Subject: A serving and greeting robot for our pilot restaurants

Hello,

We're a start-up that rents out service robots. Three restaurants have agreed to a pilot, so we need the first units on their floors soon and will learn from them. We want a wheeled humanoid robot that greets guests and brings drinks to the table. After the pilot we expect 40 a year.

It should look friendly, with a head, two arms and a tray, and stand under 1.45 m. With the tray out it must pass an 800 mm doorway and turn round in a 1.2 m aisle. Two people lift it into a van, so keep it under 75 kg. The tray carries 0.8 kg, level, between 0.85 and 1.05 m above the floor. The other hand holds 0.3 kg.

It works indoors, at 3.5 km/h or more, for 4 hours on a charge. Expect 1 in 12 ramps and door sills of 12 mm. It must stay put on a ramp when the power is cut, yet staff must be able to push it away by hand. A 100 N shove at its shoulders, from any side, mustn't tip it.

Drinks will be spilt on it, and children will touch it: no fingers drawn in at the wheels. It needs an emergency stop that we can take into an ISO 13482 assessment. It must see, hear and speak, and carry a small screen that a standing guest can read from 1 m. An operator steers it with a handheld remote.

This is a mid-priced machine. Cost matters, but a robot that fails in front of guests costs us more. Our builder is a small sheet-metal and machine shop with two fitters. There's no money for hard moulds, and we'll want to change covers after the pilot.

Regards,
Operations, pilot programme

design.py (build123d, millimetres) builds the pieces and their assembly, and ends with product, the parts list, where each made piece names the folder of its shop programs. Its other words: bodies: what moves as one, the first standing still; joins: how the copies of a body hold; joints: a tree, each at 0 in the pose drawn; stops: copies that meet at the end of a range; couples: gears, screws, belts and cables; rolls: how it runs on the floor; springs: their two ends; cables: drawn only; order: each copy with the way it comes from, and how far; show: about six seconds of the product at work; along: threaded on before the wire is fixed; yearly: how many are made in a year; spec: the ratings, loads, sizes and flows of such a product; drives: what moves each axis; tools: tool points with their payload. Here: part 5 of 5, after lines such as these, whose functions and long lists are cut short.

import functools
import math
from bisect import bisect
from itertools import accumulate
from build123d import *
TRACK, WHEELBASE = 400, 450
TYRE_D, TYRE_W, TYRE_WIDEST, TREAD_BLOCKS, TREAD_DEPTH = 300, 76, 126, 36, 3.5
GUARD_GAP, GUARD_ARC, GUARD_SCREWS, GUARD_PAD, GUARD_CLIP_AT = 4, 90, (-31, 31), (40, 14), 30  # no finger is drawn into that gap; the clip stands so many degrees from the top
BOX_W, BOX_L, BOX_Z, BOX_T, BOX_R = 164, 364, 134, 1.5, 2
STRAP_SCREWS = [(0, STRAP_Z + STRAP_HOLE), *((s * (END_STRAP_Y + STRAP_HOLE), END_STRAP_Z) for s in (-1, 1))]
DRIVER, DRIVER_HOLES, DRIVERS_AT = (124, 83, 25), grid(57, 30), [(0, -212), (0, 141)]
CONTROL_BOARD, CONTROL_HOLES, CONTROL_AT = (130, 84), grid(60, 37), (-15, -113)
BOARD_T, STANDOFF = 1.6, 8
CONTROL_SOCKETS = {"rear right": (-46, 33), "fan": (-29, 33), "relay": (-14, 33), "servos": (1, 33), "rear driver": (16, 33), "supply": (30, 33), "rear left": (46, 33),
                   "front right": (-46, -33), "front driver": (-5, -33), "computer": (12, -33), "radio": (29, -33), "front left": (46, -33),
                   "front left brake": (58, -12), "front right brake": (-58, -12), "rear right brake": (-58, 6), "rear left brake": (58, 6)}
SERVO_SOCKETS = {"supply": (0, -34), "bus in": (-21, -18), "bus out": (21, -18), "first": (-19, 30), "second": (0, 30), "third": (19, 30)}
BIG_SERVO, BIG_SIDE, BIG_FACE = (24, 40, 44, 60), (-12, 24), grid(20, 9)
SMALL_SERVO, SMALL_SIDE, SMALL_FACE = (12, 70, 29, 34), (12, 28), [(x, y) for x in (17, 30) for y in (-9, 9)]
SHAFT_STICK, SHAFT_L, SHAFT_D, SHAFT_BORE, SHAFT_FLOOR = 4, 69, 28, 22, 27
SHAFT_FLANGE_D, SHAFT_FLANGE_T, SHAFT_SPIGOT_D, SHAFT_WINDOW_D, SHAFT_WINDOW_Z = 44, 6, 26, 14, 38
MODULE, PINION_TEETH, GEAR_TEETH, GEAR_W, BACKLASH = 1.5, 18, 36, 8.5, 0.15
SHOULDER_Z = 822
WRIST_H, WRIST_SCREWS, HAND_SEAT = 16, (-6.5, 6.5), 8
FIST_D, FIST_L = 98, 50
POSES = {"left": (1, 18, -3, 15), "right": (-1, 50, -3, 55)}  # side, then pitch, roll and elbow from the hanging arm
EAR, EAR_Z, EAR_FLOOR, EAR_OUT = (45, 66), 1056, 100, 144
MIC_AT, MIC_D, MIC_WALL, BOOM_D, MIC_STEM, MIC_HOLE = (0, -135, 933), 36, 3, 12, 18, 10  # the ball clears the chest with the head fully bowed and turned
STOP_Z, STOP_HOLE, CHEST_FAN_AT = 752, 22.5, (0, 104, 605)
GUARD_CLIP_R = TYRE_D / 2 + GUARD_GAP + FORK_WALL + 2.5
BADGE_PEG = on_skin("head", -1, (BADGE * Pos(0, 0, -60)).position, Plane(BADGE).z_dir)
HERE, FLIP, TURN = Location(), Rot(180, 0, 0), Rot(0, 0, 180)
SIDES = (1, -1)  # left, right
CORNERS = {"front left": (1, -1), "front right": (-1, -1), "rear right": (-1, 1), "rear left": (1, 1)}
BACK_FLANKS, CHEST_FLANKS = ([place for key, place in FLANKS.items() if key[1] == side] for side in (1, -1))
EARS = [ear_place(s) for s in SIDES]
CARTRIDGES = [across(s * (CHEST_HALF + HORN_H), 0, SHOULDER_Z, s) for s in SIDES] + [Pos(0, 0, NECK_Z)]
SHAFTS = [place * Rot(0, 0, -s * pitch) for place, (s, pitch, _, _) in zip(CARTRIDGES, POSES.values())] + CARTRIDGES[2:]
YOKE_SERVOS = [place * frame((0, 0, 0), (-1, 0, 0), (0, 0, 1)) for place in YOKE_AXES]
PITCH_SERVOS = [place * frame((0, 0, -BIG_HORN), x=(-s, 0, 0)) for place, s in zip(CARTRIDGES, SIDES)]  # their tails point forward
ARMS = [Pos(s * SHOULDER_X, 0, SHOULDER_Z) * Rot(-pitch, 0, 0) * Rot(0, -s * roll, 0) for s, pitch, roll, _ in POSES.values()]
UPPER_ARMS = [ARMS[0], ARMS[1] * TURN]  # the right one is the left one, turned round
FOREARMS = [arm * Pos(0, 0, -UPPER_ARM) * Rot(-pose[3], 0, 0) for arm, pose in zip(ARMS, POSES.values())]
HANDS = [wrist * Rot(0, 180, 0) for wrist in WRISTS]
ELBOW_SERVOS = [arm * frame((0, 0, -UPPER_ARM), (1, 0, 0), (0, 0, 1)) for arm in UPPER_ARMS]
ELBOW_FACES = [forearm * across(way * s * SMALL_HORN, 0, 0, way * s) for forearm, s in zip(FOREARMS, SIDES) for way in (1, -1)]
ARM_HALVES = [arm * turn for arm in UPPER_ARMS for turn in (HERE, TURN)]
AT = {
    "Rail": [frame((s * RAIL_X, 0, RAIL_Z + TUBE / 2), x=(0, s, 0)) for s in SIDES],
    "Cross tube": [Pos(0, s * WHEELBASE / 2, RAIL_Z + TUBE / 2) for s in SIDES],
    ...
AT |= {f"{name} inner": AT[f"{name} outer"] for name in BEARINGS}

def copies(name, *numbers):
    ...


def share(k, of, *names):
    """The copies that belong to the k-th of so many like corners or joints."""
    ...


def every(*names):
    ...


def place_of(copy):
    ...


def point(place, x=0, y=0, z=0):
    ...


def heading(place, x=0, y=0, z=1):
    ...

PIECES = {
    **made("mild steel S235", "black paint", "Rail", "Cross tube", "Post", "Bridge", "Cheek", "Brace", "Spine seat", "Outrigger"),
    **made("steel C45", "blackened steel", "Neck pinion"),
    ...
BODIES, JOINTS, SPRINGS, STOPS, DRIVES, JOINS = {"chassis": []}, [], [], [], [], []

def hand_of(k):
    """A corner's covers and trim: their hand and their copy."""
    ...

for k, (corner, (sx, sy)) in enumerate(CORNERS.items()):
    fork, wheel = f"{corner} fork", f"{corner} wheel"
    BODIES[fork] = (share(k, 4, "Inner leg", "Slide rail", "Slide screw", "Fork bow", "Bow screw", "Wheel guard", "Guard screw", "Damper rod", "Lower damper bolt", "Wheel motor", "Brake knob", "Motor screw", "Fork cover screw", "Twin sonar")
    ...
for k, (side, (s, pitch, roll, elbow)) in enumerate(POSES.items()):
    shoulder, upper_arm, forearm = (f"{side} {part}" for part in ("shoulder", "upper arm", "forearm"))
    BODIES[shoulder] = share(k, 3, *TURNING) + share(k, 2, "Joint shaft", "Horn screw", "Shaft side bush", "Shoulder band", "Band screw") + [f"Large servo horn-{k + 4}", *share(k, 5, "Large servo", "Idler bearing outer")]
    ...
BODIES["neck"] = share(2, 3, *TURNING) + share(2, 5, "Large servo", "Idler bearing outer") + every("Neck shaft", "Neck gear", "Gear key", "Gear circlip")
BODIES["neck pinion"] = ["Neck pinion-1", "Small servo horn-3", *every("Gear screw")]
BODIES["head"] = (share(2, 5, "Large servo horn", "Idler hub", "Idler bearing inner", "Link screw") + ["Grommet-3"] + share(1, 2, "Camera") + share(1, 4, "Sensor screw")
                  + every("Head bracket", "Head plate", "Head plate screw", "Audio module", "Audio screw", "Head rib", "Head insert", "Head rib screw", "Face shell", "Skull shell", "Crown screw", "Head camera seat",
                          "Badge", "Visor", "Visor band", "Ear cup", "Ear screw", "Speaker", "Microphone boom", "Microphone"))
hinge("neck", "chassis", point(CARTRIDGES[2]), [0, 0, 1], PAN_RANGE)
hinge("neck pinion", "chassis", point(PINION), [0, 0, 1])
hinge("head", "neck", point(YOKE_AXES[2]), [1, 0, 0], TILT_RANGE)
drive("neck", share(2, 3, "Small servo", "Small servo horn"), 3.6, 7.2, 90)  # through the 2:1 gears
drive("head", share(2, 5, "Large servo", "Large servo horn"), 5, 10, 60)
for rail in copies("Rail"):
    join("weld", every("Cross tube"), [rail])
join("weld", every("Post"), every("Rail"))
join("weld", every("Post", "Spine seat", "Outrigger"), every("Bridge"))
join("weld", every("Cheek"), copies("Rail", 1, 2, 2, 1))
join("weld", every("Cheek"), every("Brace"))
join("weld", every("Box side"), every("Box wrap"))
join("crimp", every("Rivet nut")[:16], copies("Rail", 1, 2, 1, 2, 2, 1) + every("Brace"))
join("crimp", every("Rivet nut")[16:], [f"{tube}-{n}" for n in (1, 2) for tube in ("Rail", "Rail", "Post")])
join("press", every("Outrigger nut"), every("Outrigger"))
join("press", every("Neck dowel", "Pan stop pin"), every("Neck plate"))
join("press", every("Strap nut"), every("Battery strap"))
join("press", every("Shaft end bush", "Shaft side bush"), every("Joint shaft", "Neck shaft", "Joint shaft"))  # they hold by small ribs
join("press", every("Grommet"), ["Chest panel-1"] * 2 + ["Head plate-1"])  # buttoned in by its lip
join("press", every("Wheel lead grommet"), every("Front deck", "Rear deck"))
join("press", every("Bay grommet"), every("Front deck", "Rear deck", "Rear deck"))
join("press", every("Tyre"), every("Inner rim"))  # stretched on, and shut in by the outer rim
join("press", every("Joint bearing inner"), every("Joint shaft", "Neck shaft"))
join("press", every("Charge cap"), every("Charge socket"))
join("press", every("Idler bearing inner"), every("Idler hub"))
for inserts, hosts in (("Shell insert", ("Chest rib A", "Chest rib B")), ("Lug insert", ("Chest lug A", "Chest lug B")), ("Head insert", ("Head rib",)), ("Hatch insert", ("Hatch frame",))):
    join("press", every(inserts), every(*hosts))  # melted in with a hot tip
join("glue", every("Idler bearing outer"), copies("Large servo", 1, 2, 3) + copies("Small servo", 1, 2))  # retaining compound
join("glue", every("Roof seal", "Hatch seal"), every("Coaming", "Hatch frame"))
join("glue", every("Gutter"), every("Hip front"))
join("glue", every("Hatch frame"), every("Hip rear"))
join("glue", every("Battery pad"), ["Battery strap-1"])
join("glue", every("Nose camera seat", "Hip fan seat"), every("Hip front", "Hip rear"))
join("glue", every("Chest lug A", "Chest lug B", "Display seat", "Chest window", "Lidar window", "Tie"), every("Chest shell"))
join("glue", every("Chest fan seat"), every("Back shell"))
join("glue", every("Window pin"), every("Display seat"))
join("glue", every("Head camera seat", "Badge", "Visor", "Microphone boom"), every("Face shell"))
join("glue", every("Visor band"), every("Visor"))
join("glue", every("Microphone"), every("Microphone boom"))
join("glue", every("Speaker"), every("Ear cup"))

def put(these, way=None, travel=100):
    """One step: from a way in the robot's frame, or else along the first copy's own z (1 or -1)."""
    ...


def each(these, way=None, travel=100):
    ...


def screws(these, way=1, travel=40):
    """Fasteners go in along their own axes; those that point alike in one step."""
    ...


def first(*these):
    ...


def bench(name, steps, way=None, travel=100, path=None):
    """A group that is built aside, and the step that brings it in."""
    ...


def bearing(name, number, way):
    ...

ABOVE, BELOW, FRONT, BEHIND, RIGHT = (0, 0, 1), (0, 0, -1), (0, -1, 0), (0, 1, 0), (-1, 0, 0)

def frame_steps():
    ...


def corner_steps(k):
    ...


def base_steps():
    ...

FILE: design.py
def box_steps():
    """The belly box goes in last, as it comes out for service: along the floor between the rear wheels, then up."""
    top, *ends = (bench(f"strap {k + 1}", first(strap) + screws(share(k, 3, "Strap nut")) + (put(every("Battery pad"), -1) if k == 0 else []), ABOVE, 200) + screws(share(k, 3, "Strap screw"))
                  for k, strap in enumerate(copies("Battery strap")))
    box = (first("Box wrap-1") + each(every("Box side"), ABOVE, 200) + ends[0] + ends[1] + put(every("Power socket", "Main switch", "Charge fuse", "Charge socket"), BEHIND)
           + screws(["Switch nut-1", "Socket nut-1", *every("Power socket nut", "Charge fuse nut")]) + put(every("Battery"), ABOVE, 200) + top + put(every("Terminal fuse")) + screws(every("Terminal screw")))
    return bench("belly box", box, path=[[0, 0, 2 - BOX_Z], [0, 600, 0]]) + screws(every("Box screw")) + put(every("Power plug", "Charge cap"))


def hip_steps():
    """Each half slides on just above its seat, so that it also comes off under the arms."""
    def half(name, corners):
        steps = first(name)
        for k in corners:
            sx, sy = list(CORNERS.values())[k]
            steps += put([f"Corner sonar-{k + 1}"]) + put([f"Corner trim {hand_of(k)}"], (sx, sy, 0))
        return steps
    front = half("Hip front-1", (0, 1)) + put(every("Gutter"), BELOW, 130) + put(every("Nose camera seat"), BEHIND) + put(["Camera-1"], -1) + screws(share(0, 4, "Sensor screw"))
    hatch = first("Hatch frame-1") + screws(every("Hatch insert")) + put(every("Hatch seal"))
    rear = half("Hip rear-1", (2, 3)) + bench("hatch frame", hatch, BELOW, 130) + put(every("Hip fan seat"), FRONT) + put(["Fan-1"], -1) + screws(share(0, 2, "Fan screw"))
    return (bench("hip front", front, path=[[0, 0, 25], [0, -450, 0]]) + bench("hip rear", rear, path=[[0, 0, 25], [0, 450, 0]]) + screws(every("Brace screw", "Outrigger screw"))
            + bench("coaming", first("Coaming-1") + put(every("Roof seal"), -1), ABOVE, 320) + screws(every("Hip screw")) + put(every("Hatch lid")) + screws(every("Hatch screw")))


def cartridge_steps(k):
    """The shaft stands on its flange, and each bearing is pressed onto it by the inner ring; the outer rings slide in the housing."""
    own = functools.partial(share, k, 3)
    steps = (first(every("Joint shaft", "Neck shaft")[k]) + put(own("Joint housing"), -1) + bearing("Joint bearing", 2 * k + 2, -1) + put(own("Inner spacer", "Bearing spacer"), -1)
             + bearing("Joint bearing", 2 * k + 1, -1) + put(own("Circlip"), -1) + (put(every("Gear key"), travel=20) if k == 2 else []))
    return bench(f"cartridge {k + 1}", steps, heading(CARTRIDGES[k]))


def servo_steps(size, n, idler, way=None, more=(), path=None):
    """A servo with its idler, and what more is fitted to it on the bench. The hub lies on the anvil while its bearing is pressed on by the inner ring; the two then slip into the servo's seat."""
    hub = f"Idler hub-{idler}"
    steps = first(f"{size} servo-{n}", f"{size} servo horn-{n}") + bench(f"idler {idler}", first(hub) + bearing("Idler bearing", idler, 1), heading(place_of(hub)))
    return bench(f"{size.lower()} servo {n}", [*steps, *more], way, path=path)


def chest_steps():
    """A shoulder's shaft is screwed to its horn first; its housing then finds its place on the bearings, and is tightened last."""
    steps = put(every("Chest floor"), ABOVE) + screws(every("Upper spine screw"))
    for k, side in enumerate(POSES):
        plate = (first(f"Shoulder plate-{k + 1}") + put([f"Large servo-{k + 4}", f"Large servo horn-{k + 4}"], -1) + screws(share(k, 2, "Pitch servo screw"))
                 + cartridge_steps(k) + screws(share(k, 2, "Horn screw"), travel=100) + screws(share(k, 3, "Housing screw"), travel=100) + put(share(k, 3, "Yoke")) + screws(share(k, 3, "Yoke screw"))
                 + put(share(k, 3, "Shaft end bush")) + put(share(k, 2, "Shaft side bush")))
        steps += bench(f"{side} shoulder drive", plate, heading(CARTRIDGES[k])) + screws(share(k, 2, "Chest frame screw")[::2])
    pan = first("Small servo-3", "Small servo horn-3") + put(every("Neck pinion")) + screws(every("Gear screw")) + put(every("Pan mount")) + screws(every("Pan servo screw"))
    neck = (first("Neck plate-1") + screws(every("Neck dowel", "Pan stop pin")) + cartridge_steps(2) + screws(share(2, 3, "Housing screw"), travel=100) + put(every("Neck collar")) + screws(every("Collar screw"), travel=100)
            + put(every("Neck gear"), BELOW) + put(every("Gear circlip"), BELOW) + bench("pan drive", pan, BELOW) + screws(every("Pan mount screw")) + put(["Yoke-3"]) + screws(share(2, 3, "Yoke screw")) + put(["Shaft end bush-3"]))
    panel = (first("Chest panel-1") + put(copies("Grommet", 1, 2)) + put(every("Back socket")) + screws(["Socket nut-2"])
             + put(every("Computer")) + screws(every("Computer screw")) + screws(every("Board standoff")[4:]) + put(every("Servo board")) + screws(every("Board screw")[4:]))
    ribs = [step for k, rib in enumerate(every("Chest rib A", "Chest rib B")) for step in bench(f"chest rib {k + 1}", first(rib) + screws(share(k, 2, "Shell insert")), FRONT, 250)]
    return steps + bench("neck drive", neck, ABOVE) + screws(every("Chest frame screw")[1::2]) + bench("chest panel", panel, FRONT) + screws(every("Panel screw")) + ribs + screws(every("Rib screw"))


def arm_steps(k):
    own, s = functools.partial(share, k, 2), SIDES[k]
    shells = [step for half in (0, 1) for step in each(share(2 * k + half, 4, "Shoulder shell", "Elbow cover"), heading(ARM_HALVES[2 * k + half], 0, 1, 0))]
    past_chest = lambda these, way, clear: [{"put": these, "path": [[round(clear * v, 3) for v in way], [0, -400, 0]]}]
    links = [step for j in (0, 1) for step in put([f"Forearm link-{2 * k + j + 1}"], heading(ELBOW_FACES[2 * k + j]))] + screws(share(k + 3, 5, "Link screw"))
    return (servo_steps("Large", k + 1, k + 1, heading(SHAFTS[k])) + screws(share(k, 3, "Yoke servo screw")) + each(own("Shoulder band")) + screws(own("Band screw"))
            + each(own("Upper link")) + screws(share(k, 5, "Link screw")) + servo_steps("Small", k + 1, k + 4, more=links, path=[heading(ARMS[k], z=-20), [200 * s, 0, 0]]) + screws(own("Elbow servo screw"))
            + put(own("Wrist block"), -1) + screws(own("Wrist screw")) + shells + screws(own("Upper arm screw"))
            + past_chest(own("Forearm shell A"), heading(FOREARMS[k], 1, 0, 0), 31) + past_chest(own("Forearm shell B"), heading(FOREARMS[k], -1, 0, 0), 31) + screws(own("Forearm screw")))


def torso_steps():
    """Chest and back go on last, as they come off for service: with arms and head in place. Their leads are long enough to be plugged while they stand 200 off."""
    back = first("Back shell-1") + put(every("Chest fan seat"), FRONT) + put(["Fan-2"], -1) + screws(share(1, 2, "Fan screw")) + put(every("Stop button", "Stop button head")) + screws(["Switch nut-2"])
    chest = first("Chest shell-1")
    for k, lug in enumerate(every("Chest lug A", "Chest lug B")):
        chest += bench(f"chest lug {k + 1}", first(lug) + screws(share(k, 2, "Lug insert")), (-SIDES[k], 0, 0), 60)
    chest += (screws(every("Flank screw")[len(BACK_FLANKS):]) + bench("display seat", first("Display seat-1") + screws(every("Window pin")), BEHIND, 250) + put(every("Lidar window"), BEHIND, 250)
              + put(every("Display", "Lidar"), BEHIND, 250) + screws(share(1, 2, "Sensor screw") + every("Lidar screw")) + put(every("Chest window", "Tie"), FRONT))
    return (bench("chest", chest, FRONT, 450) + screws(every("Chest screw"), travel=150) + put(every("Back plug"), travel=60)
            + bench("back", back, BEHIND, 250) + screws(every("Flank screw")[:len(BACK_FLANKS)]))


def head_steps():
    plate = first("Head plate-1") + put(["Grommet-3"]) + put(every("Audio module")) + screws(every("Audio screw"))
    for k in (0, 1):
        plate += bench(f"head rib {k + 1}", first(f"Head rib-{k + 1}") + screws(share(k, 2, "Head insert")), heading(EARS[k])) + screws(share(k, 2, "Head rib screw"))
    face = (first("Face shell-1") + put(every("Head camera seat"), BEHIND) + put(["Camera-2"], -1) + screws(share(1, 4, "Sensor screw")) + each(every("Visor", "Visor band"), FRONT) + put(every("Badge"), heading(BADGE_PEG))
            + bench("boom", first("Microphone boom-1") + put(every("Microphone")), FRONT))
    ears = [step for k, side in enumerate(POSES) for step in bench(f"{side} ear", first(f"Ear cup-{k + 1}") + put([f"Speaker-{k + 1}"], -1), heading(EARS[k]))]
    return (servo_steps("Large", 3, 3, ABOVE) + screws(share(2, 3, "Yoke servo screw")) + each(every("Head bracket")) + screws(share(2, 5, "Link screw")) + bench("head plate", plate, ABOVE) + screws(every("Head plate screw"))
            + put(every("Skull shell"), BEHIND, 250) + screws(every("Crown screw")[1::2]) + bench("face", face, FRONT, 250) + screws(every("Crown screw")[::2]) + ears + screws(every("Ear screw")))


ORDER = (frame_steps() + [step for k in range(4) for step in corner_steps(k)] + base_steps() + hip_steps() + chest_steps() + arm_steps(0) + arm_steps(1) + head_steps() + torso_steps()
         + each(every("Fist", "Tray")) + screws(every("Fist screw", "Tray screw"), travel=60) + box_steps())

# ---- Harness
# Rails:  48 V, 50 A   battery > 50 A fuse on its plus terminal > main switch > plug at the back of the belly box > two contactors in series, and fuse block, in 6 mm2. All loads at their peak take 36 A
#         48 V, 3 A    charge socket > 5 A fuse > the battery's charge port, which lets no current out
#         48 V, 12 A   contactors > a 15 A fuse and 2.5 mm2 to each motor driver
#         48 V, 8 A    contactors > 10 A fuse and 1.5 mm2 to the servo converter
#         48 V, 3 A    ahead of the contactors > 5 A fuse and 1 mm2 to the logic converter
#         24 V, 15 A   servo converter > 2.5 mm2 > two servo boards, each with three outputs, fused at 5 A for leads of 4 x 0.5 mm2. All servos at their peak take 13 A
#         12 V, 10 A   logic converter > 1 mm2 > computer, and the control board's JST VH socket (10 A, to 1.25 mm2) with its 2 A fuse; these feed the fans; 5 V and 3.3 V are made on the control board and in the computer
# Wheels: each motor (6 A peak) with its Hall sensors, encoder and brake < its own lead and plug < a channel and a brake output of the front or rear driver < CAN < control board.
#         The board lies in the middle of the CAN bus and a driver at each end, with its 120 ohm termination switched on.
#         The brakes close when their driver loses its enable or its supply. The knob in each hub cap lifts one by hand, so that the robot can be pushed, and opens that motor's release switch.
#         The four switches < 2 x 0.25 mm2 each < control board, where they lie in series with the safety relay's supply: while one brake is lifted, the contactors stay open.
#         The drivers won't drive while the charger is in: its plug joins the charge socket's third contact to minus, which reaches their inhibit inputs by the power plug's third pole.
# Arms:   pitch servo (2 A) < its own lead; roll servo (2 A) < lead through the hollow shaft, and on to the elbow servo (1 A) < servo board of that side < RS-485 < control board.
# Neck:   pan servo (1 A) < right board; tilt servo (2 A) < lead through the hollow shaft < left board.
#         Each servo answers for its encoder and feeds its own brake, so arms and head stay where they are when a contactor opens. Every lead passes its shaft with the plug on.
# Head:   computer > a shielded USB lead of its own through the neck > audio module, which serves camera, microphone and speakers, also in a stop.
# Stop:   stop button (two channels) > the back's plug > safety relay > one safety contact to each contactor's coil. Either contactor cuts all drives from the battery.
#         The third safety contact > 2 x 0.25 mm2 > each driver's enable input: the bridges go off and the wheel brakes close, even while the rolling wheels feed the rail behind the contactors.
#         Relay, both coils and both enable inputs (0.64 A together) take their 12 V from the control board's relay socket, behind the four release switches.
#         The contactors' mirror contacts lie in series in the relay's feedback loop, so it won't start again while one is welded.
#         The control board holds the relay in by two transistors in series: one while radio and computer answer, one from a watchdog that falls off 0.1 s after its pulses end.
# Others: sonars, radio and hip fan < control board; lidar, nose camera, display and chest fan < computer.
#         What a shell carries has a service loop, so that it is plugged while the shell stands off; the corner sonars are plugged from below, between the wheels.
CABLES = []


def run(body, place, *points):
    return [[body, point(place, *p)] for p in points]


def fixed(*points):
    return run("chassis", HERE, *points)


def cable(d, *runs, colour="black"):
    CABLES.append({"d": d, "finish": f"{colour} rubber", "through": sum(runs, [])})


def plug(board, socket, rise=14):
    """A lead that stands up from its socket on a board."""
    return run("chassis", board, (*socket, BOARD_T), (*socket, BOARD_T + rise))


def control(name, rise=12):
    return plug(AT["Control board"][0], CONTROL_SOCKETS[name], rise)


def servo_board(k, name, rise=14):
    return plug(AT["Servo board"][k], SERVO_SOCKETS[name], rise)


# In the belly box: 6 mm2 singles, and 1 mm2 for charging
cable(6, fixed((8, 93, 293), (6, 115, 295), (0, 142, 299)), colour="red")  # fuse to main switch
cable(6, fixed((-9, 142, 299), (-5, 120, 303), (-12, 102, 307), (-29, 95, 308), (-45, 103, 307), (-52, 120, 305), (-49, 142, 301), (-47, 160, 299)), colour="red")  # main switch to power socket
cable(6, fixed((-44, 93, 271), (-53, 105, 282), (-58, 126, 296), (-57, 160, 299)))  # minus to power socket
cable(3, fixed((-43, 86, 271), (-48, 75, 283), (-57, 48, 291), (-67, 16, 289), (-73, 1.5, BOX_Z + STRAP_SCREWS[0][1])), colour="green")  # minus to the box and the frame, at the strap's screw
cable(2.5, fixed((58, 168, 299), (59, 150, 299), (54, 140, 299), (44, 138, 299), (37, 145, 299), (36, 156, 299)), colour="red")  # charge socket to its fuse
cable(2.5, fixed((32, 156, 299), (30, 144, 297), (32, 128, 287), (36, 120, 270)), colour="red")  # and on to the charge port
cable(2.5, fixed((63, 168, 299), (65, 146, 302), (62, 128, 296), (50, 120, 283), (44, 120, 270)))  # charge socket to the port's minus
cable(2, fixed((60, 168, 303), (59, 152, 308), (44, 134, 317), (0, 128, 319), (-36, 134, 317), (-51, 148, 309), (-52, 160, 305)), colour="blue")  # inhibit

# Supply on the decks: 6 mm2 singles as far as the fuse block, then twin leads
cable(6, fixed((-55.5, 250, 299), (-60, 270, 306), (-69, 282, 328), (-72, 283, 356), (-72, 283, 382), (-70, 278, 399), (-65, 266, 407), (-60, 253, 407)), colour="red")  # plug to the rear contactor
cable(6, fixed((-48.5, 250, 299), (-49, 272, 308), (-50, 283, 334), (-50.5, 284, 362), (-46, 281, 380), (-35, 269, 388), (-19, 257, 388), (22, 254, 394), (46, 246, 402), (57, 232, 399), (60, 222, 391)))  # plug to the minus bar
cable(6, fixed((-58, 251, 407), (-46, 258, 416), (-26, 255, 416), (-6, 240, 404), (6, 222, 391)), colour="red")  # ahead of the contactors to the fuse block
cable(6, fixed((-41, 248, 407), (-47, 235, 410), (-54, 221, 410), (-59, 208, 407)), colour="red")  # from one contactor to the other
cable(6, fixed((-39, 206, 407), (-24, 212, 420), (2, 220, 423), (25, 222, 411), (34, 220, 391)), colour="red")  # and on to the fuse block
cable(7, fixed((43, 192, 379), (42, 191, 396), (31, 184, 412), (12, 175, 411), (1, 170, 396), (0, 169, 378)))  # to the rear driver
cable(7, fixed((61, 192, 379), (62, 190, 398), (67, 172, 418), (74, 130, 420), (75, 80, 412), (74, 20, 406), (72, -40, 413), (64, -105, 422), (36, -155, 424), (6, -181, 404), (0, -184, 378)))  # to the front driver
cable(6, fixed((7, 192, 379), (6, 191, 400), (-4, 179, 420), (-26, 144, 422), (-48, 100, 414), (-58, 78, 392)))  # to the servo converter
cable(5, fixed((25, 192, 379), (24, 194, 402), (24, 184, 425), (25, 150, 426), (25, 100, 414), (25, 78, 392)))  # to the logic converter
cable(2, fixed((-52, 250, 305), (-52, 268, 314), (-46, 280, 338), (-46, 281.5, 362), (-41, 277, 374), (-29, 266, 378), (-15, 246, 379), (-14, 220, 390), (-22, 190, 394), (-36, 173, 392), (-40, 169, 378)), colour="blue")  # inhibit to the rear driver
cable(2, fixed((40, 169, 378), (42, 165, 392), (56, 130, 398), (66, 60, 398), (62, -40, 404), (50, -110, 408), (0, -166, 410), (-36, -182, 395), (-40, -184, 378)), colour="blue")  # and on to the front one
cable(5, fixed((41, 44, 392), (39, 36, 406), (28, 10, 411), (16, -30, 411), (15, -64, 405)), control("supply")[::-1])  # logic converter to control board
cable(5, fixed((58, 74, 392), (55, 74, 415), (45, 72, 460), (42, 55, 505), (38, 10, 532), (35, -35, 548), (33, -46, 575), (33, -46, 599)))  # logic converter to computer
for k, s in enumerate(SIDES):  # servo converter to servo boards
    x = -25 - 17 * k
    cable(7, fixed((x, 72, 392), (x, 73, 418), (x + 20 * (1 - k), 76, 456), (s * 30 - 12 * k, 70, 510), (s * 52, 58, 570), (s * 61, 42, 615)), servo_board(k, "supply", 24)[::-1])

# Wheel drives and their release switches, with a loop outside the bay for the springing; and the sonars, whose lead from the fork is clipped to the wheel guard
for k, (corner, (sx, sy)) in enumerate(CORNERS.items()):
    fork, mirrored, socket = f"{corner} fork", lambda *points: fixed(*((sx * x, sy * y, z) for x, y, z in points)), abs(DRIVERS_AT[sy > 0][1])
    on_fork = lambda *points: run(fork, HERE, *((sx * x, sy * y, z) for x, y, z in points))
    above = lambda name, rise: fixed((CONTROL_AT[0] + CONTROL_SOCKETS[name][0] + 4 * sx, CONTROL_AT[1] + CONTROL_SOCKETS[name][1] + 8 * sy, rise))
    along_bay = lambda z: [(84, 170, z + 6)] if sy < 0 else [(86, 170, z + 6), (85, 90, z + 2), (79.5, 25, z), (79.5, -20, z), (74, -62, z + 10)]
    way = [(88, 236, 384)] if sy < 0 else [(89, 215, 383), (88, 170, 376)]
    cable(6.5, on_fork((133, 225, 166), (132, 226, 185), (132, 240, 210), (133, 250, 245), (133, 258, 295)),
          mirrored((135, 270, 335), (139, 277, 362), (134, 277, 382), (121, 276, 390), (111, 276, 390.5), (99, 272, 390.5), (90, 258, 389), *way, (78, socket + 6, 375), (62, socket, 372), (47, socket, 372)))
    cable(2.5, on_fork((138, 225, 166), (137.5, 226, 185), (136, 244, 208), (134, 255, 245), (133, 263, 295)),
          mirrored((136, 275, 335), (143, 279, 363), (137, 278, 386), (122, 276, 395), (111, 276, 395), (99, 272, 395), (89, 256, 396), *along_bay(393)), above(f"{corner} brake", 400), control(f"{corner} brake")[::-1])
    clip = Rot(-GUARD_CLIP_AT, 0, 0)
    in_clip = [point(Pos(TRACK / 2, WHEELBASE / 2, TYRE_D / 2) * clip, 0, along, GUARD_CLIP_R) for along in (8, 0, -8)]
    from_fork = on_fork((228, 334, 295), (224, 326, 293), (214, 320, 286), (203, 316, 281), *in_clip, (196, 284, 301), (180, 280, 322)) + mirrored((166, 281, 370), (150, 279, 408), (130, 275, 422))
    from_hip = mirrored((220, 271, 420), (206, 257, 416), (196, 236, 402), (178, 232, 396), (166, 252, 410), (152, 272, 425), (130, 275, 426))
    for start, z in ((from_fork, 422), (from_hip, 426)):  # they end in one plug
        cable(3, start, mirrored((111, 275, z), (98, 272, z), (90, 258, z - 2), (87, 225, z - 10), *along_bay(z - 25)), above(corner, z - 22), control(corner)[::-1])

# Control
cable(4, control("front driver"), fixed((-20, -153, 396), (-20, -167, 401), (-20, -181, 394), (-20, -184, 378)))
cable(4, control("rear driver"), fixed((2, -72, 402), (5, -45, 411), (8, 10, 411), (5, 70, 404), (-4, 125, 404), (-15, 156, 402), (-20, 167, 392), (-20, 169, 378)))
cable(3, control("radio"), fixed((22, -144, 393), (45, -136, 396), (68, -128, 388), (72, -126, 376)))
cable(4, control("relay"), fixed((-30, -78, 398), (-33, -67, 409), (-36, -54, 405), (-37, -48, 395)))  # supply, watchdog and state of the safety relay
cable(4, fixed((-37, -41, 395), (-38, -36, 405), (-46, -18, 410), (-62, 15, 404), (-74, 80, 400), (-72, 150, 396), (-62, 180, 392), (-58, 189, 391)))  # safety relay to the front contactor: coil and mirror contact
cable(4, fixed((-41, -41, 395), (-43, -35, 405), (-51, -17, 410), (-66, 17, 406), (-76, 80, 406), (-78, 150, 398), (-78, 205, 392), (-74, 230, 390), (-66, 240, 389)))  # and to the rear one
cable(2.5, fixed((42, -53, 395), (42, -58, 398), (42, -68, 398), (39, -86, 396), (28, -115, 399), (21, -143, 403), (20, -168, 403), (20, -182, 392), (20, -184, 378)))  # safety relay to the front driver's enable
cable(2.5, fixed((41, -39, 395), (43, -32, 403), (48, -10, 408), (51, 25, 408), (49, 48, 406), (42, 75, 404), (35, 110, 403), (26, 148, 403), (21, 166, 393), (20, 169, 378)))  # and to the rear driver's
cable(5, fixed((57, -34, 576), (56, -50, 570), (49, -62, 545), (38, -66, 480), (35, -66, 440), (36, -57, 412), (37, -47, 395)))  # the back's socket to the safety relay
cable(5, fixed((58, 16, 578), (62, 44, 582), (76, 66, 610), (72, 78, 660), (45, 84, 700), (5, 80, 705), (-35, 72, 684), (-46, 66, 650), (-24, 62, 626), (8, 58, 648), (14, 52, 700), (8, 55, 735), (1, 70, 750), (0, 86, STOP_Z)))  # the back's plug to the stop button
cable(3, fixed((58, 16, 575), (63, 46, 566), (62, 76, 540), (30, 92, 522), (-20, 94, 524), (-58, 86, 552), (-64, 78, 595), (-46, 78, 618), (-29, 90, 618)))  # and to the chest fan
cable(3, control("fan"), fixed((-47, -72, 402), (-54, -45, 411), (-72, 10, 412), (-78, 80, 414), (-78, 180, 421), (-68, 226, 429), (-35, 238, 431), (15, 236, 430), (50, 243, 424), (52, 262, 420), (15, 265, 426), (-20, 266, 428), (-35, 271, 423), (-37, 277, 414), (-29, 279, 408)))
cable(4, control("servos"), fixed((-15, -78, 420), (-22, -70, 470), (-38, -45, 520), (-43, -5, 545), (-42, 20, 590), (-41, 20, 630)), servo_board(1, "bus in", 12)[::-1])
cable(4, servo_board(1, "bus out", 12), fixed((-74, 22, 649), (-40, 38, 655), (40, 38, 655), (74, 22, 649)), servo_board(0, "bus in", 12)[::-1])
cable(4, control("computer"), fixed((-2, -138, 410), (4, -100, 445), (9, -74, 480), (11, -52, 550), (11, -46, 599)))
cable(4, fixed((0, -337, 387), (0, -322, 391), (-4, -280, 416), (-14, -180, 436), (-10, -98, 450), (-8, -76, 480), (-11, -52, 550), (-11, -46, 599)))  # nose camera to computer
cable(4, fixed((0, -196, 490), (2, -182, 489), (22, -166, 483), (52, -160, 478), (62, -132, 478), (35, -112, 479), (-20, -118, 480), (-48, -148, 480), (-66, -136, 488), (-60, -104, 506), (-38, -66, 545), (-33, -48, 578), (-33, -46, 599)))  # lidar to computer
cable(4, fixed((-11, -121, 660), (-14, -105, 656), (-34, -96, 624), (-46, -95, 578), (-22, -95, 544), (20, -95, 550), (45, -95, 610), (40, -92, 680), (17, -82, 722), (-6, -64, 734), (-11, -49, 720), (-11, -46, 701)))  # display to computer
cable(3, fixed((60, -34, 580), (64, -45, 588), (68, -48, 640), (66, -48, 700), (54, -47, 722), (38, -46, 718), (33, -46, 701)))  # the back's socket to the computer's fan output

# Arms: a hanging loop pays out the 75 mm that wind round the pitch shaft; in the shoulder's cheek the lead lies over the roll axis, and slackens as the arm lifts
SERVO_LEAD, END_SOCKET = 5.2, (4 - BIG_SERVO[0], 0, 4.5)
for k, (side, s) in enumerate(zip(POSES, SIDES)):
    shoulder, upper_arm, mirrored = f"{side} shoulder", f"{side} upper arm", lambda *points: fixed(*((s * x, y, z) for x, y, z in points))
    cable(SERVO_LEAD, servo_board(k, "second"), mirrored((62, 26, 706), (63, 46, 745), (64.5, 54, 790), (64.5, 49, 813), (64.5, 35, SHOULDER_Z)), run("chassis", PITCH_SERVOS[k], END_SOCKET))
    cable(SERVO_LEAD, servo_board(k, "first" if s > 0 else "third"), mirrored((86, 26, 693), (96, 40, 678), (103, 42, 652), (106, 23, 630), (108, -1, 642), (109, -9, 690), (111, -10, 740), (112, -13, 772)),
          run(shoulder, SHAFTS[k], (-2, -29, SHAFT_WINDOW_Z - 8), (1, -13, SHAFT_WINDOW_Z), (-1, -2, SHAFT_WINDOW_Z + 9), (-3, 2, SHAFT_WINDOW_Z + 22), (-4.5, 0, SHAFT_L + 4)), run(shoulder, YOKE_SERVOS[k], END_SOCKET))
    cable(SERVO_LEAD, run(shoulder, YOKE_SERVOS[k], (-18.5, 0, -26), (-18.3, 0, -32)),
          run(upper_arm, UPPER_ARMS[k], (-16, 42, 5), (-7, 46, 17), (5, 46, 20), (16, 45, 15), (23, 40, -9), (21, 34, -38), (19, 22, -62), (13, 8, -82), (3, 1, -102)), run(upper_arm, ELBOW_SERVOS[k], (SMALL_SERVO[1] - 4, 0, 0)))

# Neck and head
cable(SERVO_LEAD, servo_board(1, "first"), fixed((-41, 26, 706), (-30, 58, 738), (-10, 90, 764), (0, 100, 784), (0, 100, 801)))
cable(SERVO_LEAD, servo_board(0, "third"), fixed((40, 26, 706), (22, 48, 742), (6, 50, 770), (-2, 32, 786), (-4.5, 12, 794), (-4.5, 1, 812), (-4.5, 0, 830)), run("neck", HERE, (-4.5, 0, 860), (-4.5, 0, 920)), run("neck", YOKE_SERVOS[2], END_SOCKET))
cable(4.5, fixed((11, -46, 701), (11, -47, 720), (9, -51, 752), (6, -46, 781), (3, -28, 794), (2, -8, 800), (1.5, 0, 816), (1.5, 0, 832)), run("neck", HERE, (1.5, 0, 860), (1.5, 0, 915), (1.5, 0, 930), (5.5, 0, 940), (15, 0, 944), (30, 0, 944.5)),
      run("head", HERE, (50, 0, 956), (64, 0, 995), (66, 0, 1032), (58, 0, 1050), (38, 0, 1052), (16, 0, 1042)))  # USB
cable(3.5, run("head", HERE, (0, -13, 1040), (2, -32, 1044), (24, -55, 1062), (55, -65, 1102), (55, -68, 1160), (10, -70, 1195), (-45, -70, 1170), (-55, -72, 1115), (-30, -80, 1086), (-6, -95, 1080), (0, -111, 1080)))  # camera
for gap, colour in ((1, "red"), (-1, "black")):  # both cores of the microphone and of each speaker
    way = ((-8, -13, 1040), (-9, -32, 1039), (-30, -50, 1025), (-62, -55, 995), (-50, -58, 960), (-10, -62, 985), (35, -62, 1005), (58, -56, 975), (35, -58, 945), (6, -66, 936), (0, -76, MIC_AT[2]), (0, -88, MIC_AT[2]))
    cable(1.5, run("head", Pos(gap, 0, 0), *way), run("head", AT["Microphone"][0], (-2 * gap, 0, 4.5)), colour=colour)
    for s in SIDES:
        way = ((10, 13, 1040), (18, 30, 1046), (28, 45, 1085), (48, 40, 1122), (70, 25, 1098), (80, 10, 1063), (97, 6, EAR_Z), (111, 11, EAR_Z), (123, 16, EAR_Z), (133, 16, EAR_Z))
        cable(1.5, run("head", Pos(0, 0, gap), *((s * x, y, z) for x, y, z in way)), colour=colour)

product = {
    "name": "Wheeled humanoid service robot",
    "yearly": 40,
    "pieces": PIECES,
    "bodies": BODIES,
    "joins": JOINS,
    "joints": JOINTS,
    "springs": SPRINGS,
    "stops": STOPS,
    "couples": [{"follows": "neck pinion", "drive": "neck", "ratio": -GEAR_TEETH / PINION_TEETH, "between": ["Neck pinion-1", "Neck gear-1"]}],
    "drives": DRIVES,
    "tools": [{"on": hand, "at": point(place, z=z), "payload_kg": kg} for hand, place, z, kg in zip(("Fist-1", "Tray-1"), HANDS, (FIST_L, HAND_SEAT), (0.3, 0.8))],
    "rolls": {"along": [0, -1, 0], "wheels": [[f"{corner} wheel", tyre] for corner, tyre in zip(CORNERS, copies("Tyre"))]},
    "cables": CABLES,
    "order": ORDER,
    "show": [
        {"move": {"right shoulder": 40, "right forearm": -25, "neck": -45, "head": 10}, "seconds": 1.2},
        {"move": {"roll": 500, "left shoulder": 100, "left upper arm": 35, "left forearm": 45, "neck": 45, "head": -12}, "seconds": 1.8},
        {"move": {"left upper arm": 8, "right upper arm": 25, "neck": -20, "head": 16}, "seconds": 1.4},
        {"move": {"roll": 0, "left shoulder": 0, "left upper arm": 0, "left forearm": 0, "right shoulder": 0, "right upper arm": 0, "right forearm": 0, "neck": 0, "head": 0}, "seconds": 1.8},
    ],
    "spec": {"grams": 60000, "volts": 48, "watts": 140, "run_hours": 4},
}
